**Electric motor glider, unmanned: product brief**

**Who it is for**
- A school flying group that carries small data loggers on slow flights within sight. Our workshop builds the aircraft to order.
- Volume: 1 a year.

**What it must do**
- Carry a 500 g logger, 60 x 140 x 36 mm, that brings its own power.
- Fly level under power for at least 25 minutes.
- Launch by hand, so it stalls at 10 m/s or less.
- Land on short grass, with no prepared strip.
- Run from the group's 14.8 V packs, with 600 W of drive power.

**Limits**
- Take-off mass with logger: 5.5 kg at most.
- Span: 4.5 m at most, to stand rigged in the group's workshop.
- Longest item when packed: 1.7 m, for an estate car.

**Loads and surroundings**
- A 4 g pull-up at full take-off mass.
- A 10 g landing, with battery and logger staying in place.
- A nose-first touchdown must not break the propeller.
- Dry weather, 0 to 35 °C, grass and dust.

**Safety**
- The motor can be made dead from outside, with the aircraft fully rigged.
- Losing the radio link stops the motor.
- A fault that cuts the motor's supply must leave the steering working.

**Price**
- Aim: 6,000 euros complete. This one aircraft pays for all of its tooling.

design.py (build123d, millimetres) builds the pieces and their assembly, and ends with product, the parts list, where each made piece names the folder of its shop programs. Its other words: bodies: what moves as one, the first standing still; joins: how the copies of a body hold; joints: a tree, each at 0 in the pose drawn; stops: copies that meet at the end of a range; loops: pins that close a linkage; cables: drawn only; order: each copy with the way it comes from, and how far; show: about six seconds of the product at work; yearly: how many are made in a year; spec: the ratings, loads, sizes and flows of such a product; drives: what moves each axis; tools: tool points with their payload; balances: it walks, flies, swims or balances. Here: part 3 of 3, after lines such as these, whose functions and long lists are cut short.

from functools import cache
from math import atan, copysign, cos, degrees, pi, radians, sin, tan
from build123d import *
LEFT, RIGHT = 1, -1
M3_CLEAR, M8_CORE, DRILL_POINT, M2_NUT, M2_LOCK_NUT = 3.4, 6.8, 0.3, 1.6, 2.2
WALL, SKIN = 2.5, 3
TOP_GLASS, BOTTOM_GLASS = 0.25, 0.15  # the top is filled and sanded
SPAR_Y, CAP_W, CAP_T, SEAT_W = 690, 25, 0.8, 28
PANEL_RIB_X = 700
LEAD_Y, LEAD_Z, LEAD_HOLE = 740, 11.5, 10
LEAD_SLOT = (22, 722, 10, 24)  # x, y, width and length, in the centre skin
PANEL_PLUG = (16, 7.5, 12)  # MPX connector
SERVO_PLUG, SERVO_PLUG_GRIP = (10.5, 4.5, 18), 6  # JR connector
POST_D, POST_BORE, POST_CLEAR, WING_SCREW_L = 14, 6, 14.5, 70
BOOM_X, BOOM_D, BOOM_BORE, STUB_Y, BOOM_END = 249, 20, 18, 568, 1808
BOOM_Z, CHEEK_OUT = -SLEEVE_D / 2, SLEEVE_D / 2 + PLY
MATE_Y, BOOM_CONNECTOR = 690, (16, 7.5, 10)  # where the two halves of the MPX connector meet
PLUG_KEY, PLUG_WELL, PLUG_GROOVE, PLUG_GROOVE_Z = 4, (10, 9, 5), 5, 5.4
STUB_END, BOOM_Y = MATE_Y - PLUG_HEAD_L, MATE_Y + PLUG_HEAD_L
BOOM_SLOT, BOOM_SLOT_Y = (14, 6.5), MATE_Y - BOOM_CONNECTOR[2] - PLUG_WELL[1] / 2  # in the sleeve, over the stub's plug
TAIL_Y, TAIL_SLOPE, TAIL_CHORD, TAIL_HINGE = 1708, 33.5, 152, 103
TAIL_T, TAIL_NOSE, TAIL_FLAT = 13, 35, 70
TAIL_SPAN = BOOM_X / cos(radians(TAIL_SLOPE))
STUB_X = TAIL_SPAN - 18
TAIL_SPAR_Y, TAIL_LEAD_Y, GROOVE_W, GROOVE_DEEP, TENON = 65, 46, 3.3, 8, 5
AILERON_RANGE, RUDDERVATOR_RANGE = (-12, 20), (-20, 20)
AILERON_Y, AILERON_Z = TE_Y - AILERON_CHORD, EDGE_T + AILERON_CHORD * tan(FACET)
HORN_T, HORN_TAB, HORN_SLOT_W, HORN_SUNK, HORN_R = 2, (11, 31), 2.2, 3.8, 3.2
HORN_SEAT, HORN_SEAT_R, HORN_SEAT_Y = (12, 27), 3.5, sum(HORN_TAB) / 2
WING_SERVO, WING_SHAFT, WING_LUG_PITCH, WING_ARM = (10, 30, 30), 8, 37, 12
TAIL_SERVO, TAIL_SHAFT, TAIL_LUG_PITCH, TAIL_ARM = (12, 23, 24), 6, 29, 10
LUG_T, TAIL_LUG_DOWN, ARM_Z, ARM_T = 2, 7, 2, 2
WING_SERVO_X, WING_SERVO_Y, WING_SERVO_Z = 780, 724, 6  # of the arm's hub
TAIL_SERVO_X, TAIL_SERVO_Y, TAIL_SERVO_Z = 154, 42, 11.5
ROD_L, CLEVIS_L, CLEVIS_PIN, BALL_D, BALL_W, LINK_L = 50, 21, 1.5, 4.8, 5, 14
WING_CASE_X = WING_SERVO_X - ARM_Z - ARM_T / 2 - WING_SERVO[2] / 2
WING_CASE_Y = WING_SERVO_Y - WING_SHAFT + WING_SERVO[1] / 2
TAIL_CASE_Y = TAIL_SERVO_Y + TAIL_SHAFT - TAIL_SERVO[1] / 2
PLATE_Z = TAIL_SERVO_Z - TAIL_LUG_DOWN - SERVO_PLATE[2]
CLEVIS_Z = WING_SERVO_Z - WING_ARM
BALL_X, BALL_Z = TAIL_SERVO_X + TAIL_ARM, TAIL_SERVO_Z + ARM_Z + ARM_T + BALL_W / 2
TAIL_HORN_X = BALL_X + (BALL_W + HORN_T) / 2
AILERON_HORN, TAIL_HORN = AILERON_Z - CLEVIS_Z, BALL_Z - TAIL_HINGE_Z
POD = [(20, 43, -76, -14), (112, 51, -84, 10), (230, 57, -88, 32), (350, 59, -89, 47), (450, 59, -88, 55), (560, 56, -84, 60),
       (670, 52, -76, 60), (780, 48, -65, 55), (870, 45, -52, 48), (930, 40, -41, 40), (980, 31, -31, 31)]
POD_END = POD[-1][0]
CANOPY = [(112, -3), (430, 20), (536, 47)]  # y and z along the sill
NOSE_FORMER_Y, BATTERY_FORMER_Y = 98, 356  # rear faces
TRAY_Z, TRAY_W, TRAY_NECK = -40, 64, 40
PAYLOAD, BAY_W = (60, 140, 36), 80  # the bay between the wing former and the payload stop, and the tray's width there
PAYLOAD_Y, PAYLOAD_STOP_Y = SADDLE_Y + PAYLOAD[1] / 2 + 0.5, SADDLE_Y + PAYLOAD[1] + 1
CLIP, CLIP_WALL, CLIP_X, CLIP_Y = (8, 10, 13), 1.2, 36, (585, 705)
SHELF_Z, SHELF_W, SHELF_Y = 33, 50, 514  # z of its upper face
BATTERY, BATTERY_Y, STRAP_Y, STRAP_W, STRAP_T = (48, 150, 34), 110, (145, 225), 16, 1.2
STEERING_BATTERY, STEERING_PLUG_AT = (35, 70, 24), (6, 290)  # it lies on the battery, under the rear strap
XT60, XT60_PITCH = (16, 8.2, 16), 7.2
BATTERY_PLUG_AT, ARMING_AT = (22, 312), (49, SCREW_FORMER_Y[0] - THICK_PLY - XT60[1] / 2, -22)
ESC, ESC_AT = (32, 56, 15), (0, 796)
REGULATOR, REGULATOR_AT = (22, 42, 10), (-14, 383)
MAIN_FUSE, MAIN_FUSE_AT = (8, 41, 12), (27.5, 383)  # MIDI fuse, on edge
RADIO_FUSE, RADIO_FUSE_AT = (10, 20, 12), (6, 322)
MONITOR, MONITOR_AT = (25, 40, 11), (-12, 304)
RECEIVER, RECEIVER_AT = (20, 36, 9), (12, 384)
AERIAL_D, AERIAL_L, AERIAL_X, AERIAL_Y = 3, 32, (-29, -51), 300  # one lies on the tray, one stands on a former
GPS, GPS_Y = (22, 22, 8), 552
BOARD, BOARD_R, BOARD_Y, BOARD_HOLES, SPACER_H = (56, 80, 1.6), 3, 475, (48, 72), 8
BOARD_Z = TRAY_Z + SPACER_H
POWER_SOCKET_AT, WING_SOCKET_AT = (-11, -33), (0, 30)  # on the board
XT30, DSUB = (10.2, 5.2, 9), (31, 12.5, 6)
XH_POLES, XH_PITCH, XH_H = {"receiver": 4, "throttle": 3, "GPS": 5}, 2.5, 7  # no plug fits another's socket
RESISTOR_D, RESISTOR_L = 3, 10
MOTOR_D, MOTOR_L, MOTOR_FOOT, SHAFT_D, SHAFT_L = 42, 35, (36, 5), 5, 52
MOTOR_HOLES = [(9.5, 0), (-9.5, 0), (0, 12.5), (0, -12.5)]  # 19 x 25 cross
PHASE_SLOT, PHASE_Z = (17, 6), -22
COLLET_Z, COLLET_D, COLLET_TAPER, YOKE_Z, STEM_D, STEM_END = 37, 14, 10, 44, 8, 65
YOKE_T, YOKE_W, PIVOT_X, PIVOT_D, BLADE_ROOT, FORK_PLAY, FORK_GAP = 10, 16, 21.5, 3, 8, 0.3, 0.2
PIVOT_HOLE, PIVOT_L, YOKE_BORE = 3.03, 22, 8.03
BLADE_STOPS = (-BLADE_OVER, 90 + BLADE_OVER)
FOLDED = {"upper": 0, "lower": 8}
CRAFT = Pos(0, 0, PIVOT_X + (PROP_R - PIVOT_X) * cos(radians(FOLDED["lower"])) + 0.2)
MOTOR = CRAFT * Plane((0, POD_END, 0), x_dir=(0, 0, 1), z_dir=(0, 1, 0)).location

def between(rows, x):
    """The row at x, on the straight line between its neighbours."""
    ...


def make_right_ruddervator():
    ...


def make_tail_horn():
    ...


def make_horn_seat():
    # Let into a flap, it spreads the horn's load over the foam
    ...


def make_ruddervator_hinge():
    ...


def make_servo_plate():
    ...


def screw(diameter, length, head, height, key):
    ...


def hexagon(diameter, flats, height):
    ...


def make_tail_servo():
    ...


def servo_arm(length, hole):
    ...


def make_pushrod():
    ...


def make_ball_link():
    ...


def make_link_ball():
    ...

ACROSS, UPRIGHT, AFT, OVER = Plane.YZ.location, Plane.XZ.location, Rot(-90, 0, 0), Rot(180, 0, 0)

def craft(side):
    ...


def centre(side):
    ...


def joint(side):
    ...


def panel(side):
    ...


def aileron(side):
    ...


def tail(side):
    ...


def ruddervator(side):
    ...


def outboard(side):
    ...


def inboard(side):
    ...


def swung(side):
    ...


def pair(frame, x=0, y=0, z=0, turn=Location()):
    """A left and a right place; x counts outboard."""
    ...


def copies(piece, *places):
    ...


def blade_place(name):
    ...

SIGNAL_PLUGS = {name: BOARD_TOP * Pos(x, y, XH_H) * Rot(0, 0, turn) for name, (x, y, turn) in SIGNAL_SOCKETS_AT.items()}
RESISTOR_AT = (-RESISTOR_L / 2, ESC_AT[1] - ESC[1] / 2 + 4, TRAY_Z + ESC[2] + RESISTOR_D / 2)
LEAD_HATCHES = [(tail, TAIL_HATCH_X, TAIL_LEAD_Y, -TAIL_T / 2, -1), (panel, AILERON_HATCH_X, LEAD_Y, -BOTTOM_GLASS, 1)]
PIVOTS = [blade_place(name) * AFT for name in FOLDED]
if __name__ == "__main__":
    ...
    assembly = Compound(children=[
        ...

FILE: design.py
        ruddervator(RIGHT) * make_right_ruddervator(),  # Right ruddervator-1
        *copies(make_ruddervator_hinge(), pair(ruddervator, turn=swung)),  # Ruddervator hinge
        *copies(make_tail_horn(), pair(ruddervator, TAIL_HORN_X, turn=ACROSS)),  # Tail horn
        *copies(make_horn_seat(), pair(aileron, WING_SERVO_X, HORN_SEAT_Y, -HORN_SUNK), pair(ruddervator, TAIL_HORN_X, HORN_SEAT_Y)),  # Horn seat
        *copies(make_servo_plate(), pair(tail, TAIL_SERVO_X, TAIL_CASE_Y, PLATE_Z)),  # Servo plate
        *copies(make_tail_servo(), pair(tail, TAIL_SERVO_X, TAIL_SERVO_Y, TAIL_SERVO_Z)),  # Tail servo
        *copies(servo_arm(TAIL_ARM, 2), pair(tail, TAIL_SERVO_X, TAIL_SERVO_Y, TAIL_SERVO_Z, swung)),  # Tail servo arm
        *copies(make_ball_link(), pair(tail, BALL_X, TAIL_SERVO_Y, BALL_Z, Rot(0, 0, 90)), pair(tail, BALL_X, TAIL_HINGE, BALL_Z, ACROSS * Rot(0, 0, 180))),  # Ball link
        *copies(make_link_ball(), pair(tail, BALL_X, TAIL_SERVO_Y, BALL_Z), pair(tail, BALL_X, TAIL_HINGE, BALL_Z, ACROSS)),  # Link ball
        *copies(screw(2, 10, 3.8, 2, 1.5), pair(tail, BALL_X, TAIL_SERVO_Y, BALL_Z + BALL_W / 2), pair(tail, BALL_X - BALL_W / 2, TAIL_HINGE, BALL_Z, inboard)),  # Ball screw
        *copies(hexagon(2, 4, M2_LOCK_NUT), pair(tail, BALL_X, TAIL_SERVO_Y, TAIL_SERVO_Z + ARM_Z, OVER), pair(tail, TAIL_HORN_X + HORN_T / 2, TAIL_HINGE, BALL_Z, outboard)),  # Lock nut M2
        *copies(hexagon(2, 4, M2_NUT), *[pair(panel, WING_SERVO_X, y, CLEVIS_Z, AFT) for y in (WING_SERVO_Y + CLEVIS_L, AILERON_Y - CLEVIS_L - M2_NUT)],
                *[pair(tail, BALL_X, y, BALL_Z, AFT) for y in (TAIL_SERVO_Y + LINK_L, TAIL_HINGE - LINK_L - M2_NUT)]),  # Nut M2
        *copies(make_pushrod(), pair(panel, WING_SERVO_X, (WING_SERVO_Y + AILERON_Y + ROD_L) / 2, CLEVIS_Z, AFT), pair(tail, BALL_X, (TAIL_SERVO_Y + TAIL_HINGE + ROD_L) / 2, BALL_Z, AFT)),  # Pushrod
        *copies(screw(2.2, 6.5, 4.2, 1.8, 1.5), *[pair(panel, WING_CASE_X, WING_CASE_Y + way * WING_LUG_PITCH / 2, WING_SERVO_Z - LUG_T / 2, OVER) for way in (-1, 1)],
                *[pair(tail, TAIL_SERVO_X, TAIL_CASE_Y + way * TAIL_LUG_PITCH / 2, TAIL_SERVO_Z - TAIL_LUG_DOWN + LUG_T) for way in (-1, 1)]),  # Servo screw
    ])


# ---------------------------------------------------------------- the product

HANDS = {LEFT: ("Left", 1), RIGHT: ("Right", 2)}
UP, DOWN, BACK, FORE = (0, 0, 1), (0, 0, -1), (0, 1, 0), (0, -1, 0)


def at(place, x=0, y=0, z=0):
    return list((place * Pos(x, y, z)).position)


def way(place, x, y, z):
    return list(Vector(at(place, x, y, z)) - place.position)


def named(piece, *numbers):
    return [f"{piece}-{n}" for n in numbers]

def made(material, finish, *names):
    return {name: {"folder": name.lower().replace(" ", "_"), "material": material, "finish": finish} for name in names}


def bought(what, material, finish, grams, **more):
    return {"bought": what, "material": material, "finish": finish, "grams": grams, **more}


def thread(male, d, pitch, start, end):
    return {"male": male, "d": d, "pitch": pitch, "from": list(start), "to": list(end)}


def glued(first, *others):
    return [[first, other, "glue"] for other in others]


def put(names, comes_from=None, travel=30):
    step = {"put": [names] if isinstance(names, str) else list(names)}
    return {**step, "from": list(comes_from), "travel": travel} if comes_from else step


def group(name, *steps):
    return {"group": name, "steps": list(steps)}


def cable(d, finish, *corners):
    """Straight runs between the corners, with bends of 3.5 diameters' radius."""
    points = [Vector(corner) for corner in corners]
    runs = [(b - a).normalized() for a, b in zip(points, points[1:])]
    through = [(points[0], runs[0])]
    for corner, before, after in zip(points[1:], runs, runs[1:]):
        back = max(3.5 * d * tan(radians(before.get_angle(after)) / 2), d)
        through += [(corner - before * back, before), (corner + after * back, after)]
    return {"d": d, "finish": finish, "through": [["airframe", list(point), list(run)] for point, run in [*through, (points[-1], runs[-1])]]}


def in_pod(*corners):
    return [at(CRAFT, *corner) for corner in corners]


def lead(d, colours, *corners):
    """Cores that run side by side."""
    shifts = [0.72 * d * (k - (len(colours) - 1) / 2) for k in range(len(colours))]
    return [cable(d, f"{colour} plastic", *[[v + shift for v in corner] for corner in corners]) for colour, shift in zip(colours, shifts)]


SUPPLY_CORES, SERVO_CORES, SIGNAL_CORES = ("black", "red"), ("#5a3520", "red", "#e07818"), ("black", "red", "yellow", "white")
BALANCE_CORES = ("black", "blue", "yellow", "white", "red")


MOTOR_NAME = "brushless outrunner motor 4235, 700 rpm/V, 14.8 V 600 W, with 3.5 mm plugs"
WING_SERVO_NAME = "digital wing servo 10 mm, metal gears, 6 V, 0.5 N m, 0.15 s"
TAIL_SERVO_NAME = "digital micro servo 12 mm, metal gears, 6 V, 0.3 N m, 0.15 s"
CLEVIS_NAME = "steel clevis M2 with its pin"  # its leaves spring apart to let the pin through an arm or horn; the pin is put in from the side
COLLET_NAME = "collet clamp propeller adapter, 5 mm shaft, M8 left-hand thread"  # the drag tightens it; threads are listed without their hand
CARBON = "carbon fibre"
FILL_NAME = "epoxy resin filled with cotton flock and glass bubbles, 0.6 g/cm3"

PIECES = {
    **made("ABS", "white paint", "Left pod half", "Right pod half", "Wing fairing"),
    **made("ABS", "white plastic", "Seam strip"),
    **made("ABS", "#7f8f99 paint", "Canopy"),
    **made("ASA", "white plastic", "Nose cap", "Front bow", "Rear bow", "Left tail socket", "Right tail socket", "Servo frame", "Boom plug"),
    **made("ASA", "black plastic", "Servo plate"),
    **made("plywood", "plywood", "Nose former", "Battery former", "Wing former", "Front screw former", "Rear screw former", "Motor bulkhead", "Tray", "Wing seat", "Magnet shelf",
           "Centre web", "Panel web", "Box plate", "Root rib", "Socket rib", "Inner panel rib", "Outer panel rib", "Tail spar", "Fairing former",
           "Keel", "Sill rail", "Payload stop", "Centre box plate", "Tip spar rib", "End rib", "Tip rib"),
    **made("plywood", "white paint", "Horn seat", "Joint rib", "Inner boom rib", "Outer boom rib"),
    **made("foam", "white foam", "Centre shell", "Left panel shell", "Right panel shell", "Left tip core", "Right tip core", "Centre skin", "Side skin", "Panel skin", "Left aileron", "Right aileron"),
    **made("foam", "white paint", "Left tail panel", "Right tail panel", "Left ruddervator", "Right ruddervator"),
    **made("fabric", "white paint", "Centre top glass", "Left top glass", "Right top glass", "Centre bottom glass", "Panel bottom glass", "Aileron top glass", "Aileron bottom glass", "Sleeve band"),
    **made("ash", "white paint", "Skid"),
    **made("cedar", "#0c2f7a paint", "Left tip", "Right tip"),
    **made("beech", "white paint", "Front post", "Rear post"),
    **made("beech", "beech", "Wing dowel"),
    **made("phenolic laminate", "white paint", "Boom sleeve", "Aileron horn", "Tail horn"),
    **made("phenolic laminate", "#7a4a22 plastic", "Joiner socket"),
    **made("fabric", "white fabric", "Aileron hinge", "Ruddervator hinge"),
    **made("PET", "white plastic", "Servo cover", "Lead cover"),
    **made("acrylic", "clear", "Boom cap"),
    **made("aluminium 7075-T6", "aluminium", "Wing block", "Yoke", "Spinner nut"),
    **made("FR4", "green plastic", "Flight controller"),
    "Left boom": bought("carbon tube 20 x 18, cut and drilled to order", CARBON, "black plastic", 100),
    "Right boom": bought("carbon tube 20 x 18, cut and drilled to order, other hand", CARBON, "black plastic", 100),
    "Boom stub": bought("carbon tube 20 x 18, 100 long, cut and drilled to order", CARBON, "black plastic", 9),
    "Tip spar": bought("carbon tube 8 x 6, 330 long", CARBON, "black plastic", 11),
    "Centre socket fill": bought(FILL_NAME, "resin", "#d8d0b8 plastic", 14),
    "Panel socket fill": bought(FILL_NAME + ", second pour", "resin", "#d8d0b8 plastic", 12),
    "Joiner": bought("wound carbon joiner tube 14 x 10, 300 long", CARBON, "black plastic", 35),
    "Upper centre cap": bought("pultruded carbon strip 25 x 0.8, 1034 long", CARBON, "black plastic", 32),
    "Lower centre cap": bought("pultruded carbon strip 25 x 0.8, 1033 long", CARBON, "black plastic", 32),
    "Panel cap": bought("pultruded carbon strip 25 x 0.8, 1131 long", CARBON, "black plastic", 35),
    "Joint tape": bought("self-adhesive PVC tape 19 mm", "PVC", "white plastic", 3, flexible=True),
    "Wing screw": bought("nylon wing screw M5x70", "PA6", "black plastic", 2.3, threads=[thread(True, 5, 0.8, (0, 0, 0), (0, 0, -WING_SCREW_L))]),
    "Motor stator": bought(MOTOR_NAME, "steel", "black paint", 82, threads=[thread(False, 3, 0.5, (x, y, 0), (x, y, MOTOR_FOOT[1])) for x, y in MOTOR_HOLES]),
    "Motor rotor": bought(MOTOR_NAME, "steel", "black paint", 62),
    "Bearing outer ring": {"bought": "BEARING 685"},
    "Bearing inner ring": {"bought": "BEARING 685"},
    "Circlip": {"bought": "DIN6799 4"},
    "Collet": bought(COLLET_NAME, "aluminium", "aluminium", 3, threads=[thread(True, STEM_D, 1.25, (0, 0, STEM_END - COLLET_Z), (0, 0, YOKE_Z + YOKE_T - 2 - COLLET_Z))]),
    "Collet cone": bought(COLLET_NAME, "aluminium", "aluminium", 2),
    "Blade": bought("folding propeller blade 13 x 8, 8 mm root", "PA6-GF30", "black plastic", 11),
    "Blade pin": bought("blade bolt for a folding propeller, M3x22 with a plain 3 h8 shank, class 12.9", "steel", "blackened steel", 1.6,
                        threads=[thread(True, 3, 0.5, (0, 0, 1.5 - YOKE_W), (0, 0, -PIVOT_L))]),
    "Battery": bought("lithium polymer battery 4S 14.8 V 5000 mAh 30C with balancing lead", "plastic", "#2050a0 plastic", 520),
    "Battery strap": bought("hook-and-loop strap 16 mm", "fabric", "black fabric", 3, flexible=True),
    "Long strap": bought("hook-and-loop strap 16 mm, 260 long", "fabric", "black fabric", 3, flexible=True),
    "Steering battery": bought("lithium polymer battery 4S 14.8 V 1000 mAh 25C with balancing lead and 80 mm power lead", "plastic", "#2050a0 plastic", 110),
    "Steering socket": bought("XT30 connector, cable socket, 15 A", "PA6", "yellow plastic", 1),
    "Steering plug": bought("XT30 connector, cable plug, 15 A", "PA6", "yellow plastic", 1),
    "Payload strap": bought("hook-and-loop strap 16 mm, 250 long", "fabric", "black fabric", 3, flexible=True),
    "Sense resistor": bought("resistor 10 kilohm 0.25 W, in a shrink sleeve", "plastic", "black plastic", 0.3),
    "XT60 socket": bought("XT60 connector, socket, 60 A", "PA6", "yellow plastic", 4),
    "Battery plug": bought("XT60 connector, plug, 60 A", "PA6", "yellow plastic", 4),
    "Arming plug": bought("XT60 arming plug, bridged, 60 A", "PA6", "red plastic", 5),
    "Speed controller": bought("brushless speed controller 14.8 V 60 A with brake, current limit, low-voltage cut-off and 3.5 mm motor sockets", "plastic", "#b02020 plastic", 60),
    "Main fuse": bought("MIDI fuse 60 A 32 V, in a shrink sleeve", "plastic", "yellow plastic", 6),
    "Radio fuse": bought("mini blade fuse 7.5 A 32 V in an in-line holder", "plastic", "black plastic", 4),
    "Cell monitor": bought("lithium cell monitor for 4 cells, with low-voltage alarm", "plastic", "#303030 plastic", 9),
    "Cable clip": bought("self-adhesive cable clip, latching", "PA6", "white plastic", 0.5),
    "Regulator": bought("switching regulator module, 14.8 V to 6 V 8 A, 15 A peak, short-circuit proof, working down to 7 V", "plastic", "#303030 plastic", 24),
    "Receiver": bought("radio receiver 2.4 GHz, 8 channels, diversity, failsafe, 6 V", "plastic", "#303030 plastic", 12),
    "Aerial": bought("2.4 GHz sleeve aerial on a coaxial lead", "plastic", "grey plastic", 1),
    "GPS receiver": bought("GPS module with patch antenna, 3.3 V", "plastic", "#c8b088 plastic", 12),
    "Power socket": bought("XT30 connector, board socket, 15 A", "PA6", "yellow plastic", 1),
    "Power plug": bought("XT30 connector, plug, 15 A", "PA6", "yellow plastic", 1),
    "Wing socket": bought("D-sub 9 connector, board socket, 5 A", "steel", "zinc steel", 6),
    "Wing plug": bought("D-sub 9 connector, plug, 5 A", "steel", "zinc steel", 6),
    "Signal socket": bought("JST XH 4-pole connector, board socket", "PA6", "white plastic", 0.4),
    "Signal plug": bought("JST XH 4-pole connector, plug", "PA6", "white plastic", 0.4),
    "Throttle socket": bought("JST XH 3-pole connector, board socket", "PA6", "white plastic", 0.3),
    "Throttle plug": bought("JST XH 3-pole connector, plug", "PA6", "white plastic", 0.3),
    "GPS socket": bought("JST XH 5-pole connector, board socket", "PA6", "white plastic", 0.5),
    "GPS plug": bought("JST XH 5-pole connector, plug", "PA6", "white plastic", 0.5),
    "Boom lead socket": bought("MPX connector, short body, socket", "PA6", "green plastic", 2),
    "Boom lead plug": bought("MPX connector, short body, plug", "PA6", "green plastic", 2),
    "Panel socket": bought("MPX wing connector, socket", "PA6", "green plastic", 2),
    "Panel plug": bought("MPX wing connector, plug", "PA6", "green plastic", 2),
    "Lead socket": bought("JR servo connector 3-pole, socket", "PA6", "black plastic", 0.7),
    "Lead plug": bought("JR servo connector 3-pole, plug", "PA6", "black plastic", 0.4),
    "Spacer": bought("brass hexagon spacer M3x8, tapped through", "brass", "brass", 1.3, threads=[thread(False, 3, 0.5, (0, 0, 0), (0, 0, SPACER_H))]),
    "Wing servo": bought(WING_SERVO_NAME, "aluminium", "#303030 paint", 24),
    "Wing servo arm": bought(WING_SERVO_NAME, "aluminium", "white plastic", 2),
    "Tail servo": bought(TAIL_SERVO_NAME, "plastic", "black plastic", 14),
    "Tail servo arm": bought(TAIL_SERVO_NAME, "aluminium", "black paint", 2, threads=[thread(False, 2, 0.4, (TAIL_ARM, 0, ARM_Z + ARM_T), (TAIL_ARM, 0, ARM_Z))]),
    "Clevis": bought(CLEVIS_NAME, "steel", "zinc steel", 1.5, threads=[thread(False, 2, 0.4, (CLEVIS_L, 0, 0), (CLEVIS_L / 2, 0, 0))]),
    "Clevis pin": bought(CLEVIS_NAME, "steel", "zinc steel", 0.1),
    "Ball link": bought("ball link M2, 4.8 mm ball", "PA6", "white plastic", 0.3, threads=[thread(False, 2, 0.4, (LINK_L, 0, 0), (4.5, 0, 0))]),
    "Link ball": bought("ball link M2, 4.8 mm ball", "steel", "steel", 0.3),
    "Pushrod": {"bought": "ROD M2x50"},
    "Ball screw": {"bought": "ISO4762 M2x10"},
    "Lock nut M2": {"bought": "ISO10511 M2"},
    "Nut M2": {"bought": "ISO4032 M2"},
    "Servo screw": {"bought": "TAPPING 2.2x6.5"},
    "Screw M3": {"bought": "ISO4762 M3x16"},
    "Board screw": {"bought": "ISO4762 M3x6"},
    "Boom bolt": {"bought": "ISO4762 M3x35"},
    "Lock nut": {"bought": "ISO10511 M3"},
    "Washer": {"bought": "ISO7089 M3"},
    "Pin": {"bought": "ISO2338 4x30"},
    "Magnet": {"bought": "MAGNET 10x3"},
}

FORMERS = ["Nose former-1", "Battery former-1", "Wing former-1", "Front screw former-1", "Rear screw former-1"]
ON_TRAY = ["Speed controller-1", "Regulator-1", "Receiver-1", "Main fuse-1", "Radio fuse-1", "Cell monitor-1", "Aerial-1"]
CLIPS = named("Cable clip", 1, 2, 3, 4)
SIGNAL_KINDS = ("Signal", "Throttle", "GPS")
BOARD_SOCKETS, BOARD_PLUGS = ([f"{kind} {half}-1" for kind in ("Power", "Wing", *SIGNAL_KINDS)] for half in ("socket", "plug"))
POD_JOINS = [
    *glued("Tray-1", *FORMERS, "XT60 socket-1", "Steering socket-1", "Payload stop-1"),
    *glued("Keel-1", "Tray-1", *FORMERS[1:4]), *glued("Seam strip-1", "Keel-1", *FORMERS),
    *[join for rail in named("Sill rail", 1, 2) for join in glued(rail, *FORMERS[:3])],
    *glued("Left pod half-1", "Sill rail-1"), *glued("Right pod half-1", "Sill rail-2"),
    *glued("Speed controller-1", "Sense resistor-1"),
    # Modules, clips and aerials sit on double-sided foam tape and peel off
    *glued("Tray-1", *ON_TRAY, *CLIPS), *glued("Battery former-1", "Aerial-2"), *glued("Magnet shelf-1", "GPS receiver-1"),
    *glued("Wing seat-1", *FORMERS[2:], "Motor bulkhead-1"),
    *glued("Left pod half-1", "Right pod half-1"),
    *[join for half in ("Left pod half-1", "Right pod half-1") for join in glued(half, *FORMERS, "Motor bulkhead-1", "Wing seat-1", "Nose cap-1", "Seam strip-1", "Skid-1")],
    *glued("Magnet shelf-1", "Wing former-1", *named("Magnet", 1, 2)),
    *glued("Canopy-1", "Front bow-1", "Rear bow-1"),
    *glued("Rear bow-1", *named("Magnet", 3, 4)),
    *glued("Front screw former-1", "XT60 socket-2"),
    *[[f"Magnet-{n}", f"Magnet-{n + 2}", "magnet"] for n in (1, 2)],
    *[[held, strap, how] for held, how in (("Battery-1", "tie"), ("Tray-1", "glue")) for strap in ("Battery strap-1", "Long strap-1")],
    ["Steering battery-1", "Long strap-1", "tie"],
    *glued("Tray-1", *named("Payload strap", 1, 2)),
    *[["Flight controller-1", name, "solder"] for name in BOARD_SOCKETS],
    # Every plug holds by its sprung contacts and pulls out by hand
    *[[a, b, "press"] for a, b in (("Battery plug-1", "XT60 socket-1"), ("Arming plug-1", "XT60 socket-2"), ("Steering plug-1", "Steering socket-1"), *zip(BOARD_PLUGS, BOARD_SOCKETS))],
    *[[f"Bearing {ring} ring-{n}", f"Motor {half}-1", "press"] for ring, half in (("outer", "stator"), ("inner", "rotor")) for n in (1, 2)],
    ["Circlip-1", "Motor rotor-1", "snap"], ["Collet-1", "Motor rotor-1", "clamp"],
    # Medium threadlocker, which a key undoes
    *glued("Motor stator-1", *named("Screw M3", 1, 2, 3, 4)),
    *[join for n in (1, 2) for join in glued(f"Wing block-{n}", *named("Screw M3", 2 * n + 3, 2 * n + 4))],
    *[join for n in (1, 2, 3, 4) for join in glued(f"Spacer-{n}", *named("Board screw", n, n + 4))],
    *glued("Centre shell-1", "Upper centre cap-1", "Centre skin-1", "Front post-1", "Rear post-1"),
    *glued("Centre top glass-1", "Centre shell-1", "Centre bottom glass-1", "Wing fairing-1"),
    *glued("Centre bottom glass-1", "Centre shell-1", "Centre skin-1"),
    *glued("Centre web-1", "Upper centre cap-1", "Lower centre cap-1"),
    *glued("Centre skin-1", "Lower centre cap-1"),
    *glued("Wing fairing-1", "Front post-1", "Rear post-1"),
    *glued("Fairing former-1", "Wing fairing-1", *named("Wing dowel", 1, 2)),
    *glued("Left tail panel-1", "Right tail panel-1"),
]


def side_joins(hand, n):
    shell, core, boom, fin = f"{hand} panel shell-1", f"{hand} tip core-1", f"{hand} boom-1", f"{hand} tail panel-1"
    top, bottom, skin = f"{hand} top glass-1", f"Panel bottom glass-{n}", f"Panel skin-{n}"
    cheeks = [f"Inner boom rib-{n}", f"Outer boom rib-{n}"]
    ribs = [f"{rib} rib-{n}" for rib in ("Inner panel", "Outer panel", "Tip spar", "End")]
    centre_caps, panel_caps = ["Lower centre cap-1", "Upper centre cap-1"], named("Panel cap", n, n + 2)
    return [
        *glued("Centre shell-1", f"Side skin-{n}", f"Joint rib-{n}", f"Root rib-{n}", f"Socket rib-{n}", f"Wing dowel-{n}", *cheeks),
        *glued("Centre top glass-1", f"Joint rib-{n}"), *glued("Centre bottom glass-1", f"Joint rib-{n}", f"Side skin-{n}", f"Sleeve band-{n}"),
        *glued(f"Joint tape-{n}", "Centre top glass-1", top),  # the tape is peeled off to take a panel away
        *glued("Centre web-1", f"Root rib-{n}", f"Socket rib-{n}", f"Wing dowel-{n}", *cheeks),
        *[join for cap in centre_caps for join in glued(cap, f"Centre box plate-{n}", f"Socket rib-{n}", *cheeks)],
        *glued(f"Side skin-{n}", "Lower centre cap-1", f"Socket rib-{n}", cheeks[1]), *glued("Centre skin-1", f"Root rib-{n}", cheeks[0]),
        *glued(f"Root rib-{n}", "Front post-1", "Rear post-1"),
        *glued(f"Centre socket fill-{n}", f"Joiner socket-{n}", "Centre web-1", f"Centre box plate-{n}", *centre_caps),
        *glued(f"Joint rib-{n}", f"Joiner socket-{n}", f"Panel socket-{n}"),
        *glued(f"Boom sleeve-{n}", *cheeks), *glued(f"Sleeve band-{n}", f"Boom sleeve-{n}", *cheeks),
        *glued(shell, skin, panel_caps[1], f"Joint rib-{n + 2}", *ribs, core, *named("Pin", n, n + 2)),
        *glued(top, shell, core, bottom, f"Joint rib-{n + 2}", f"Aileron hinge-{n}"), *glued(bottom, shell, core, skin, f"Joint rib-{n + 2}"),
        *glued(f"Panel web-{n}", *panel_caps, *ribs),
        *[join for cap in panel_caps for join in glued(cap, f"Box plate-{n}", *ribs)],
        *glued(skin, panel_caps[0], *ribs, core, f"Tip rib-{n}", f"Servo frame-{n}"),
        *glued(f"Panel socket fill-{n}", f"Joiner socket-{n + 2}", f"Panel web-{n}", f"Box plate-{n}", *panel_caps),
        *glued(f"Joint rib-{n + 2}", f"Joiner socket-{n + 2}", f"Panel plug-{n}"),
        *[[f"{kind} plug-{n}", f"{kind} socket-{n}", "press"] for kind in ("Panel", "Boom lead")],  # held by their sprung contacts
        *glued(f"Tip spar-{n}", *ribs[2:], f"Tip rib-{n}"),
        *glued(core, f"Tip rib-{n}", f"{hand} tip-1", *named("Pin", n + 4, n + 6)),
        *glued(f"{hand} aileron-1", f"Horn seat-{n}", f"Aileron top glass-{n}", f"Aileron bottom glass-{n}"),
        *glued(f"Aileron top glass-{n}", f"Aileron hinge-{n}"), *glued(f"Horn seat-{n}", f"Aileron horn-{n}"),
        *[[f"Clevis-{k}", f"Clevis pin-{k}", "press"] for k in (n, n + 2)],  # riveted into one leaf
        # Covers are taped on and the sockets stuck to them, so they peel off
        *glued(fin, f"Lead cover-{n}"), *glued(bottom, f"Lead cover-{n + 2}", f"Servo cover-{n}"),
        *[join for k in (n, n + 2) for join in ([f"Lead cover-{k}", f"Lead socket-{k}", "glue"], [f"Lead plug-{k}", f"Lead socket-{k}", "press"])],
        *glued(f"Boom stub-{n}", f"Boom cap-{n}"), *glued(f"Boom plug-{n}", f"Boom stub-{n}", f"Boom lead socket-{n}"),
        *glued(boom, f"{hand} tail socket-1"), *glued(f"Boom plug-{n + 2}", boom, f"Boom lead plug-{n}"),
        *glued(fin, "Tail spar-1", f"{hand} tail socket-1", f"Servo plate-{n}", f"Ruddervator hinge-{n}"),
        *glued(f"{hand} tail socket-1", "Tail spar-1"),
        *glued(f"{hand} ruddervator-1", f"Horn seat-{n + 2}", f"Ruddervator hinge-{n}"), *glued(f"Horn seat-{n + 2}", f"Tail horn-{n}"),
    ]


def side_bodies(hand, n):
    side = hand.lower()
    return {
        f"{side} aileron": [f"{hand} aileron-1", f"Aileron top glass-{n}", f"Aileron bottom glass-{n}", f"Horn seat-{n}", f"Aileron horn-{n}"],
        f"{side} wing arm": [f"Wing servo arm-{n}"],
        f"{side} wing rod": [f"Pushrod-{n}", *named("Clevis", n, n + 2), *named("Clevis pin", n, n + 2), *named("Nut M2", n, n + 2)],
        f"{side} ruddervator": [f"{hand} ruddervator-1", f"Horn seat-{n + 2}", f"Tail horn-{n}", f"Link ball-{n + 2}", f"Ball screw-{n + 2}", f"Lock nut M2-{n + 2}"],
        f"{side} tail arm": [f"Tail servo arm-{n}", f"Link ball-{n}", f"Ball screw-{n}", f"Lock nut M2-{n}"],
        f"{side} tail rod": [f"Pushrod-{n + 2}", *named("Ball link", n, n + 2), *named("Nut M2", n + 4, n + 6)],
    }


def hinge(name, on, point, axis, **more):
    return {"name": name, "type": "hinge", "on": on, "moves": name, "at": point, "axis": axis, **more}


def side_joints(side):
    """A surface's angle is positive with its trailing edge up."""
    hand, n = HANDS[side][0].lower(), HANDS[side][1]
    wing, fin = panel(side), tail(side)
    span = way(wing, 1, 0, 0)
    return [
        hinge(f"{hand} aileron", "airframe", at(aileron(side), side * WING_SERVO_X, 0, TOP_GLASS), span, range=AILERON_RANGE, flexes=f"Aileron hinge-{n}"),
        hinge(f"{hand} wing arm", "airframe", at(wing, side * WING_SERVO_X, WING_SERVO_Y, WING_SERVO_Z), span),
        hinge(f"{hand} wing rod", f"{hand} wing arm", at(wing, side * WING_SERVO_X, WING_SERVO_Y, CLEVIS_Z), span),
        hinge(f"{hand} ruddervator", "airframe", at(ruddervator(side), side * BALL_X), way(fin, 1, 0, 0), range=RUDDERVATOR_RANGE, flexes=f"Ruddervator hinge-{n}"),
        hinge(f"{hand} tail arm", "airframe", at(fin, side * TAIL_SERVO_X, TAIL_SERVO_Y, TAIL_SERVO_Z), way(fin, *UP)),
        {**hinge(f"{hand} tail rod", f"{hand} tail arm", at(fin, side * BALL_X, TAIL_SERVO_Y, BALL_Z), way(fin, *UP)), "type": "ball"},
    ]


def side_loops(side):
    hand = HANDS[side][0].lower()
    return [{"between": [f"{hand} wing rod", f"{hand} aileron"], "at": at(panel(side), side * WING_SERVO_X, AILERON_Y, CLEVIS_Z), "axis": way(panel(side), 1, 0, 0)},
            {"between": [f"{hand} tail rod", f"{hand} ruddervator"], "at": at(tail(side), side * BALL_X, TAIL_HINGE, BALL_Z), "axis": way(tail(side), 1, 0, 0), "type": "ball"}]


def servo_drive(surface, servo, n, torque, ratio):
    return {"joint": surface, "by": [f"{servo}-{n}", f"{servo} arm-{n}"], "rated": round(torque / 2 * ratio, 2), "peak": round(torque * ratio, 2), "speed": round(400 / ratio), "brake": False}


BAY_END = PAYLOAD_STOP_Y + 9  # the leads keep outboard of the payload as far as this
WING_LEAD_RUNS = {RIGHT: (0, -11), LEFT: (13, -17)}  # each side's pair of leads: its shift along the wing's plug, and its z beside the payload


def power_cables():
    low, high = TRAY_Z + XT60[1] / 2, TRAY_Z + ESC[2] / 2
    x, y = BATTERY_PLUG_AT
    plus, minus = x - XT60_PITCH / 2, x + XT60_PITCH / 2
    arm_x, arm_y, arm_z = ARMING_AT[0] - XT60[2], *ARMING_AT[1:]
    lower, upper = arm_z - XT60_PITCH / 2, arm_z + XT60_PITCH / 2
    pack, solder = BATTERY_Y + BATTERY[1], y + XT60[2]
    under, over = (TRAY_Z + CLIP[2] / 2 + k * 2.4 for k in (-1, 1))
    esc_front, esc_rear = (ESC_AT[1] + k * ESC[1] / 2 for k in (-1, 1))
    fuse_x, (fuse_front, fuse_rear) = MAIN_FUSE_AT[0], (MAIN_FUSE_AT[1] + k * MAIN_FUSE[1] / 2 for k in (-1, 1))
    (steer_x, steer_y), (fuse_in, fuse_out) = STEERING_PLUG_AT, (RADIO_FUSE_AT[1] + k * RADIO_FUSE[1] / 2 for k in (-1, 1))
    plus_z, minus_z, over_fuse = (TRAY_Z + z for z in (XT30[0] / 2 - 2.5, XT30[0] / 2 + 2.5, RADIO_FUSE[2] + 2))
    steer_solder = steer_y + XT30[2]
    regulator_x, (inlet, outlet) = REGULATOR_AT[0], (REGULATOR_AT[1] + k * REGULATOR[1] / 2 for k in (-1, 1))
    power = (POWER_SOCKET_AT[0], BOARD_Y + POWER_SOCKET_AT[1], BOARD_Z + BOARD[2] + XT30[2] + 6)
    red, black = "red rubber", "black rubber"
    return [
        *[cable(4.5, colour, *in_pod((pole - 8, pack, -28), (pole - 8, pack + 9, -28), (pole, y - 18, low), (pole, y - 9, low))) for pole, colour in ((minus, black), (plus, red))],
        *lead(0.9, BALANCE_CORES, *in_pod((MONITOR_AT[0], pack, 6), (*MONITOR_AT, 6), (*MONITOR_AT, TRAY_Z + MONITOR[2]))),
        cable(4.5, red, *in_pod((plus, solder, low), (plus, solder + 7, low), (fuse_x, fuse_front - 7, low), (fuse_x, fuse_front, low))),
        cable(4.5, red, *in_pod((fuse_x, fuse_rear, over), (fuse_x, fuse_rear + 6, over), (CLIP_X, 430, over), (CLIP_X, BAY_END, over),
                                (arm_x - 9, arm_y - 14, upper), (arm_x, arm_y, upper))),
        cable(4.5, red, *in_pod((arm_x, arm_y, lower), (10, arm_y, lower), (10, esc_front, high + 3))),
        cable(4.5, black, *in_pod((minus, solder, low), (minus, solder + 7, low), (CLIP_X, 355, under), (CLIP_X, BAY_END, under), (3, 755, high), (3, esc_front, high))),
        *[cable(3.5, black, *in_pod((1.6 * k, esc_rear, high), (1.6 * k, 880, high), (k, 935, PHASE_Z), (k, POD_END - 6, PHASE_Z), (0.8 * k, POD_END + 2, PHASE_Z + 3))) for k in (-5, 0, 5)],
        cable(1.8, red, *in_pod((steer_x, pack, 3), (steer_x, pack + 9, 3), (steer_x, pack + 9, plus_z), (steer_x, steer_y - 9, plus_z))),
        cable(1.8, black, *in_pod((steer_x, pack, 6), (steer_x, pack + 12, 6), (steer_x, pack + 12, minus_z), (steer_x, steer_y - 9, minus_z))),
        cable(1.8, red, *in_pod((steer_x, steer_solder, plus_z), (steer_x, fuse_in, low))),
        cable(1.8, red, *in_pod((steer_x, fuse_out, low), (steer_x, fuse_out + 7, low), (regulator_x - 3, inlet - 12, low), (regulator_x - 3, inlet, low))),
        cable(1.8, black, *in_pod((steer_x, steer_solder, minus_z), (steer_x, steer_solder + 4, minus_z), (steer_x, fuse_in - 1, over_fuse), (steer_x, fuse_out + 4, over_fuse),
                                  (regulator_x + 3, inlet - 10, low + 3), (regulator_x + 3, inlet, low + 3))),
        *lead(2, SUPPLY_CORES, *in_pod((power[0], outlet, low), (power[0], 419, low), (power[0], 419, -2), (*power[:2], -2), power)),
    ]


def signal_cables():
    low, high, clip = TRAY_Z + RECEIVER[2] / 2, TRAY_Z + ESC[2] / 2, TRAY_Z + CLIP[2] / 2
    radio, throttle, gps = [(place.position.X, place.position.Y, BOARD_Z + BOARD[2] + XH_H + 3) for place in SIGNAL_PLUGS.values()]
    radio_front, radio_rear = (RECEIVER_AT[1] + k * RECEIVER[1] / 2 for k in (-1, 1))
    aerial_z, former, gps_z = TRAY_Z + AERIAL_D / 2, BATTERY_FORMER_Y + AERIAL_D / 2, SHELF_Z + GPS[2] / 2
    to_esc = [throttle, (*throttle[:2], -10), (-33, 520, -10), (-CLIP_X, 555, clip), (-CLIP_X, BAY_END, clip)]
    esc_front, (sense_x, sense_y, sense_z) = ESC_AT[1] - ESC[1] / 2, RESISTOR_AT
    return [
        *lead(0.9, SIGNAL_CORES, *in_pod((radio[0], radio_rear, low), (radio[0], 419, low), (radio[0], 419, -8), (*radio[:2], -8), radio)),
        *lead(0.9, ("black", "white"), *in_pod(*to_esc, (-10, 750, high), (-10, esc_front, high))),
        cable(0.9, "yellow plastic", *in_pod(*[(x + 1, y + 1, z + 1) for x, y, z in to_esc], (-13, 750, sense_z), (-13, sense_y, sense_z), RESISTOR_AT)),
        cable(0.9, "red plastic", *in_pod((sense_x + RESISTOR_L, sense_y, sense_z), (12, sense_y, sense_z), (12, esc_front - 3, sense_z), (12, esc_front - 3, high + 3))),
        *lead(0.9, SIGNAL_CORES, *in_pod(gps, (*gps[:2], 10), (32, 500, gps_z), (32, GPS_Y, gps_z), (GPS[0] / 2, GPS_Y, gps_z))),
        cable(1.2, "grey plastic", *in_pod((7, radio_front, -33), (7, 356, -33), (AERIAL_X[0], 356, aerial_z), (AERIAL_X[0], AERIAL_Y + AERIAL_L, aerial_z))),
        cable(1.2, "grey plastic", *in_pod((12, radio_front, -33), (12, 360, -33), (12, 360, 4), (AERIAL_X[1], former + 0.5, 4), (AERIAL_X[1], former, TRAY_Z + AERIAL_L))),
    ]


def servo_cables(side):
    slot_x, slot_y = LEAD_SLOT[:2]

    def along(frame, *corners):
        return [at(frame(side), side * x, y, z) for x, y, z in corners]

    def from_plug(pin, rise, y):
        """All four leads pass to the right of the wing former's mullion and of the payload, so their plug draws out with the wing"""
        shift, z = WING_LEAD_RUNS[side]
        start, rail = (RIGHT * pin + shift, BOARD_Y + WING_SOCKET_AT[1]), RIGHT * (PAYLOAD[0] / 2 + 1 + pin)
        return [*in_pod((*start, BOARD_Z + BOARD[2] + DSUB[2] + 8), (*start, -4), (rail, 555, z), (rail, rise, z)),
                *along(craft, (slot_x, rise, z), (slot_x, rise, LEAD_Z), (60, y, LEAD_Z))]

    def at_hatch(frame, x, y, face, to):
        """The corners down to the socket, and those up from the plug."""
        z, mouth = face + SERVO_PLUG[1] / 2, x + to * SERVO_PLUG_GRIP
        run = LEAD_Z if frame is panel else z
        return (along(frame, (x - to * 40, y, run), (x - to * 22, y, z), (mouth - to * SERVO_PLUG[2], y, z)),
                along(frame, (mouth + to * SERVO_PLUG_GRIP, y, z), (x + to * 20, y, z), (x + to * 38, y, run)))
    (tail_in, tail_out), (wing_in, wing_out) = (at_hatch(*hatch) for hatch in LEAD_HATCHES)
    under_cap, well, groove = SKIN / 2 + 0.1, MATE_Y + BOOM_CONNECTOR[2] + PLUG_WELL[1] / 2, BOOM_Z + PLUG_GROOVE_Z + 1.6
    runs = [
        [*from_plug(9, slot_y + 4, LEAD_Y + 3), *along(centre, (300, LEAD_Y + 3, LEAD_Z), (340, LEAD_Y, LEAD_Z)), *along(joint, (-PANEL_PLUG[2], LEAD_Y, LEAD_Z))],
        [*along(joint, (8, LEAD_Y, LEAD_Z)), *along(panel, (60, LEAD_Y, LEAD_Z)), *wing_in],
        [*wing_out, *along(panel, (PANEL_RIB_X + 10, LEAD_Y, LEAD_Z), (WING_CASE_X - 32, LEAD_Y - 2, WING_SERVO_Z), (WING_CASE_X - WING_SERVO[2] / 2, LEAD_Y - 2, WING_SERVO_Z))],
        # The wing's tail lead is led through the sleeve's slot and out of its front mouth before the stub is slid in, and ends in the stub
        [*from_plug(4, slot_y - 4, LEAD_Y - 3), *along(craft, *[(BOOM_X, y, z) for y, z in (
            (LEAD_Y - 3, LEAD_Z), (SPAR_Y + CAP_W, under_cap), (BOOM_SLOT_Y - 1, under_cap), (BOOM_SLOT_Y - 1, BOOM_Z), (MATE_Y - BOOM_CONNECTOR[2], BOOM_Z))])],
        # The boom's lead is dropped through the open tube, and ends in the boom's plug at the front and under the tail's hatch at the rear
        [*along(craft, *[(BOOM_X, y, z) for y, z in ((MATE_Y + BOOM_CONNECTOR[2], BOOM_Z), (well, BOOM_Z), (well, groove), (BOOM_Y + 40, groove))]),
         *along(tail, (TAIL_SPAN + 1, TAIL_LEAD_Y - 60, -1), (TAIL_SPAN + 1, TAIL_LEAD_Y, -1), (STUB_X - 10, TAIL_LEAD_Y, -1)), *tail_in],
        [*tail_out, *along(tail, (TAIL_SERVO_X + TAIL_SERVO[0] / 2, TAIL_LEAD_Y, -TAIL_T / 2 + SERVO_PLUG[1] / 2))],
    ]
    return [core for run in runs for core in lead(1.1, SERVO_CORES, *run)]


def laid(name, how):
    return {"put": [name], "in_place": how}


def lead_steps(hatch, side, k):
    frame, to = hatch[0](side), hatch[-1]
    return [group(f"hatch {k}", put(f"Lead cover-{k}"), put(f"Lead socket-{k}", way(frame, *UP), 5), put(f"Lead plug-{k}", way(frame, to * side, 0, 0), 10)),
            put(f"@hatch {k}", way(frame, *DOWN), 10)]


def centre_spar_steps(side):
    """The socket's inner end lies on the lower cap and its mouth in the joint rib while the box is filled."""
    n, out = HANDS[side][1], way(joint(side), side, 0, 0)
    return [put([f"Inner boom rib-{n}", f"Outer boom rib-{n}"], (side, 0, 0), 290), put([f"Root rib-{n}", f"Socket rib-{n}"], BACK), put(f"Joiner socket-{n}", BACK),
            put(f"Centre box plate-{n}", BACK), put(f"Joint rib-{n}", out, 10), put(f"Panel socket-{n}", out, 15), laid(f"Centre socket fill-{n}", "poured")]


def panel_steps(side):
    hand, n = HANDS[side]
    up, down, out, along = way(panel(side), *UP), way(panel(side), *DOWN), way(panel(side), side, 0, 0), way(joint(side), side, 0, 0)
    back, under = [-v for v in along], way(aileron(side), *DOWN)
    return [
        group(f"spar {n}", put(f"Panel cap-{n}"), put(f"Panel web-{n}", up), put([f"{rib} rib-{n}" for rib in ("Inner panel", "Outer panel", "Tip spar", "End")], BACK),
              put(f"Tip spar-{n}", out, 160), put(f"Tip rib-{n}", out, 10), put(f"Joiner socket-{n + 2}", BACK), put(f"Box plate-{n}", BACK),
              put(f"Joint rib-{n + 2}", back, 10), laid(f"Panel socket fill-{n}", "poured"), put(f"Panel cap-{n + 2}", up, 10)),
        group(f"skin {n}", put(f"Panel skin-{n}"), put(f"Servo frame-{n}", up, 10)),
        group(f"aileron {n}", put(f"{hand} aileron-1"), put(f"Horn seat-{n}", under, 15), put(f"Aileron top glass-{n}", up, 10), put(f"Aileron bottom glass-{n}", down, 10)),
        group(f"wing rod {n}", put(f"Pushrod-{n}"), put(f"Nut M2-{n}", FORE, 12), put(f"Nut M2-{n + 2}", BACK, 12), put(f"Clevis-{n}", FORE, 10), put(f"Clevis-{n + 2}", BACK, 10)),
        group(f"panel {n}", put(f"{hand} panel shell-1"), put(f"{hand} tip core-1", out, 20), put(f"@spar {n}", way(joint(side), *DOWN)), put(f"@skin {n}", down, 20),
              put([*named("Pin", n, n + 2), f"Panel plug-{n}"], back, 20), put(f"{hand} top glass-1", up, 40), put(f"Panel bottom glass-{n}", down, 10),
              put(named("Pin", n + 4, n + 6), out, 20), put(f"{hand} tip-1", out, 20),
              put(f"@aileron {n}", BACK, 60), put(f"Aileron hinge-{n}", up, 10), put(f"Aileron horn-{n}", under, 15),
              put([f"Wing servo-{n}", f"Wing servo arm-{n}"], down, 20), put(named("Servo screw", n, n + 2), down, 15), put(f"Servo cover-{n}", down, 15),
              put(f"@wing rod {n}", down, 10), put(named("Clevis pin", n, n + 2), out, 10), *lead_steps(LEAD_HATCHES[1], side, n + 2)),
    ]


def tail_side_steps(side):
    hand, n = HANDS[side]
    up, out, back = way(tail(side), *UP), way(tail(side), side, 0, 0), way(tail(side), -side, 0, 0)
    return [
        put(f"{hand} tail panel-1", out, 300), put(f"{hand} tail socket-1", out, 10), put(f"{hand} ruddervator-1", BACK, 20),
        put(f"Horn seat-{n + 2}", way(ruddervator(side), *UP), 10), put(f"Ruddervator hinge-{n}", up, 10),
        put(f"Tail horn-{n}", way(ruddervator(side), *UP), 10), put(f"Servo plate-{n}", up, 10), put([f"Tail servo-{n}", f"Tail servo arm-{n}"], up), put(named("Servo screw", n + 4, n + 6), up, 15),
        put(f"@tail rod {n}", up, 15), put(f"Ball screw-{n}", up, 12), put(f"Lock nut M2-{n}", way(tail(side), *DOWN), 3.5),
        put(f"Ball screw-{n + 2}", back, 12), put(f"Lock nut M2-{n + 2}", out, 8), *lead_steps(LEAD_HATCHES[0], side, n),
        put(f"{hand} boom-1", FORE, 105), put(f"Boom plug-{n + 2}", FORE, 20), put(f"Boom lead plug-{n}", FORE, 15),
    ]


def stub_steps(side):
    n = HANDS[side][1]
    return [group(f"stub {n}", put(f"Boom stub-{n}"), put(f"Boom cap-{n}", FORE, 15), put(f"Boom plug-{n}", BACK, 20), put(f"Boom lead socket-{n}", BACK, 15)),
            put(f"@stub {n}", FORE, 65), *bolt_steps(side, n)]


def bolt_steps(side, k):
    out, back = (side, 0, 0), (-side, 0, 0)
    return [put(f"Washer-{k + 8}", out, 10), put(f"Boom bolt-{k}", out, 40), put(f"Washer-{k + 12}", back, 10), put(f"Lock nut-{k}", back, 10)]


ORDER = [
    *[group(f"block {n}", put(former), put(f"Wing block-{n}", FORE, 15), put(named("Washer", 2 * n + 3, 2 * n + 4), BACK, 5), put(named("Screw M3", 2 * n + 3, 2 * n + 4), BACK, 20))
      for n, former in enumerate(FORMERS[3:], 1)],
    # A tube anvil through the empty front seat backs the rear bearing's inner ring while the rotor is pressed in.
    # The front bearing follows under a flat sleeve on both rings, with the stator held by its foot and the bell backed.
    group("motor", put("Motor stator-1"), put(["Bearing outer ring-2", "Bearing inner ring-2"], BACK, 8), put("Motor rotor-1", BACK, 35),
          put(["Bearing outer ring-1", "Bearing inner ring-1"], FORE, 10), put("Circlip-1", DOWN, 10),
          put("Motor bulkhead-1", FORE, 10), put(named("Washer", 1, 2, 3, 4), FORE, 5), put(named("Screw M3", 1, 2, 3, 4), FORE, 20)),
    group("board", put("Flight controller-1"), put(BOARD_SOCKETS, UP, 10)),
    group("shelf", put("Magnet shelf-1"), put([*named("Magnet", 1, 2), "GPS receiver-1"], UP, 10)),
    put("Tray-1"), put("Wing former-1", FORE, 485), put(["Payload stop-1", *CLIPS], UP, 10),
    put(named("Spacer", 1, 2, 3, 4), UP, 10), put(named("Board screw", 1, 2, 3, 4), DOWN, 10), put("@board", UP, 10), put(named("Board screw", 5, 6, 7, 8), UP, 10),
    put("Nose former-1", FORE, 10), put("Battery former-1", DOWN, 70), put("Aerial-2", BACK, 5), put("@block 1", BACK, 110), put("@block 2", BACK, 20),
    put("Wing seat-1", UP, 70), put("@motor", BACK, 20), put("@shelf", FORE, 10), put("XT60 socket-2", (1, 0, 0), 20),
    put("Keel-1", DOWN, 40), put("Seam strip-1", DOWN, 10), put("Sill rail-1", (1, 0, 0), 20), put("Sill rail-2", (-1, 0, 0), 20),
    put("Left pod half-1", (1, 0, 0), 70), put("Nose cap-1", (-1, 0, 0), 60), put("Right pod half-1", (-1, 0, 0), 70), put("Skid-1", DOWN, 10),
    group("controller", put("Speed controller-1"), put("Sense resistor-1", UP, 5)),
    put(["@controller"], UP, 110), put([*ON_TRAY[1:], "XT60 socket-1", "Steering socket-1"], UP, 110), put([name for name in BOARD_PLUGS if name != "Wing plug-1"], UP, 90), {"put": named("Payload strap", 1, 2), "in_place": "wound"},
    group("centre spar", put("Lower centre cap-1"), put("Centre web-1", UP, 10), *centre_spar_steps(LEFT), *centre_spar_steps(RIGHT), put("Upper centre cap-1", UP, 20)),
    group("centre section", put("Centre shell-1"), put("@centre spar", DOWN, 45), put(["Centre skin-1", *named("Side skin", 1, 2)], DOWN),
          put("Centre top glass-1", UP, 50), put("Centre bottom glass-1", DOWN), put(named("Boom sleeve", 1, 2), DOWN), put(named("Sleeve band", 1, 2), DOWN),
          *stub_steps(LEFT), *stub_steps(RIGHT), put(named("Wing dowel", 1, 2), FORE, 120),
          put(["Front post-1", "Rear post-1"], UP, 50), put("Fairing former-1", FORE, 15), put("Wing fairing-1", UP, 65)),
    {"put": ["@centre section"], "path": [[0, 11, 0], [0, 0, 90]]}, put(named("Wing screw", 1, 2), UP, 75), put("Wing plug-1", UP, 90),
    *[group(f"tail rod {n}", put(f"Pushrod-{n + 2}"), put(f"Nut M2-{n + 4}", FORE, 12), put(f"Nut M2-{n + 6}", BACK, 12),
            put([f"Ball link-{n}", f"Link ball-{n}"], FORE, 10), put([f"Ball link-{n + 2}", f"Link ball-{n + 2}"], BACK, 10)) for n in (1, 2)],

    group("tail", put("Tail spar-1"), *tail_side_steps(LEFT), *tail_side_steps(RIGHT)), put("@tail", BACK, 280), *bolt_steps(LEFT, 3), *bolt_steps(RIGHT, 4),
    *[step for side, (_, n) in HANDS.items() for step in (
        *panel_steps(side), put(f"Joiner-{n}", way(joint(side), side, 0, 0), 155), put(f"@panel {n}", way(joint(side), side, 0, 0), 155), laid(f"Joint tape-{n}", "wound"))],
    group("propeller", put("Yoke-1"), put("Blade-1", UP, 15), put("Blade-2", DOWN, 15),
          *[step for n, pivot in enumerate(PIVOTS, 1) for step in (put(f"Blade pin-{n}", way(pivot, *UP), 25), put(f"Lock nut-{n + 4}", way(pivot, *DOWN), 10))]),
    put("Collet-1", BACK, 20), put("Collet cone-1", BACK, 30), put("@propeller", BACK, 25), put("Spinner nut-1", BACK, 15),
    {"put": ["Battery-1"], "path": [[0, 20, 0], [0, 0, 100]]}, put("Steering battery-1", UP, 90),
    {"put": ["Battery strap-1", "Long strap-1"], "in_place": "wound"}, put(["Battery plug-1", "Steering plug-1"], FORE, 10),
    group("canopy", put("Canopy-1"), put(["Front bow-1", "Rear bow-1"], DOWN, 40), put(named("Magnet", 3, 4), DOWN, 10)),
    {"put": ["@canopy"], "turn": {"at": at(CRAFT, 0, CANOPY[0][0], between(POD, CANOPY[0][0])[3]), "axis": [1, 0, 0], "angle": 6}, "path": [[0, 13, 2.5], [0, 0, 50]]},
    put("Arming plug-1", (1, 0, 0), 15),
]

product = {
    "name": "Twin-boom motor glider UAV",
    "yearly": 1,
    "balances": True,
    "pieces": PIECES,
    "bodies": {
        "airframe": ["Tray-1"],
        "propeller": ["Motor rotor-1", *named("Bearing inner ring", 1, 2), "Circlip-1", "Collet-1", "Collet cone-1", "Yoke-1", "Spinner nut-1", *named("Blade pin", 1, 2), *named("Lock nut", 5, 6)],
        "upper blade": ["Blade-1"],
        "lower blade": ["Blade-2"],
        **side_bodies(*HANDS[LEFT]), **side_bodies(*HANDS[RIGHT]),
    },
    "joins": [*POD_JOINS, *side_joins(*HANDS[LEFT]), *side_joins(*HANDS[RIGHT])],
    "joints": [
        hinge("propeller", "airframe", at(MOTOR), BACK),
        # Spinning opens the blades, and the airflow folds them once the motor is braked
        *[hinge(f"{name} blade", "propeller", at(blade_place(name)), way(blade_place(name), 0, -1, 0), range=[end - angle for end in BLADE_STOPS], holds_by="load", lifted=True) for name, angle in FOLDED.items()],
        *side_joints(LEFT), *side_joints(RIGHT),
    ],
    "loops": [*side_loops(LEFT), *side_loops(RIGHT)],
    "stops": [{"joint": f"{name} blade", "at": end - angle, "between": [f"Blade-{n}", "Yoke-1"]} for n, (name, angle) in enumerate(FOLDED.items(), 1) for end in BLADE_STOPS],
    "drives": [
        {"joint": "propeller", "by": ["Motor stator-1", "Motor rotor-1"], "rated": 0.5, "peak": 0.7, "speed": 9000 * 6, "brake": False},  # braked by its shorted windings
        *[servo_drive(f"{hand.lower()} aileron", "Wing servo", n, 0.5, AILERON_HORN / WING_ARM) for hand, n in HANDS.values()],
        *[servo_drive(f"{hand.lower()} ruddervator", "Tail servo", n, 0.3, TAIL_HORN / TAIL_ARM) for hand, n in HANDS.values()],
    ],
    "tools": [{"on": "Tray-1", "at": at(CRAFT, 0, PAYLOAD_Y, TRAY_Z + PAYLOAD[2] / 2), "payload_kg": 0.5}],
    # 14.8 V, 42 A in a climb: battery, XT60 plug, 60 A fuse, 4 mm2 leads, arming plug, speed controller, three phase leads, motor. Pulling the arming plug cuts the motor.
    # 6 V, 8 A (15 A peak): the regulator hangs on the steering battery alone, by an XT30 plug and a 7.5 A fuse, and feeds the flight controller by its XT30 socket, which the battery's short lead can't reach; from there the receiver and,
    #   through the D-sub plug, the four servos (three wires each, 1.2 A stalled, so 5 A in all). Each has a plug under a hatch beside it, and its lead a connector
    #   that mates as the panel or the boom slides home.
    # Nothing switches the controls off in flight: the regulator works down to 7 V, which is two good cells. The fuses guard both packs against a short.
    #   Against deep discharge the speed controller's cut-off (13 V) guards the main battery, and the cell monitor's alarm the steering battery.
    # 3.3 V, 0.1 A: made on the board for processor, gyroscope, accelerometer, barometer and GPS receiver.
    # Signals: receiver (4-pole plug) and GPS (5-pole) each by one four-wire lead to the board; throttle and battery voltage by a third (3-pole). Loss of the radio link stops the motor.
    # The battery voltage enters that lead through the sense resistor at the speed controller's plus terminal, so a chafed core draws 1.7 mA at most.
    # Each lead has 60 mm of slack at its plug, the steering battery's short one about 20 mm, and is drawn without
    "cables": [*power_cables(), *signal_cables(), *servo_cables(LEFT), *servo_cables(RIGHT)],
    "order": ORDER,
    "show": [
        {"move": {"propeller": -720, "lower blade": -FOLDED["lower"], "left ruddervator": 20, "right ruddervator": 20}, "seconds": 1.2, "steady": True},
        {"move": {"propeller": -1440, "left aileron": 20, "right aileron": -12, "left ruddervator": -20}, "seconds": 1.2, "steady": True},
        {"move": {"propeller": -2160, "left aileron": -12, "right aileron": 20, "left ruddervator": 20, "right ruddervator": -20}, "seconds": 1.2, "steady": True},
        {"move": {"propeller": -2250, "upper blade": 88, "lower blade": 88 - FOLDED["lower"], "left aileron": 20, "left ruddervator": -20, "right ruddervator": -20}, "seconds": 1.4},
        {"move": {"left aileron": 0, "right aileron": 0, "left ruddervator": 0, "right ruddervator": 0}, "seconds": 1},
    ],
    "spec": {
        "grams": 4110,
        "volts": 14.8, "watts": 600,
        "loads": [  # batteries and payload in a landing of 10 g, and the static thrust
            *[{"on": "Tray-1", "newtons": newtons, "way": DOWN, "at": at(CRAFT, 0, y, TRAY_Z)} for y, newtons in ((STRAP_Y[1], 62), (PAYLOAD_Y, 50))],
            {"on": "Yoke-1", "newtons": 25, "way": FORE, "at": at(MOTOR, 0, 0, YOKE_Z)},
        ],
    },
}
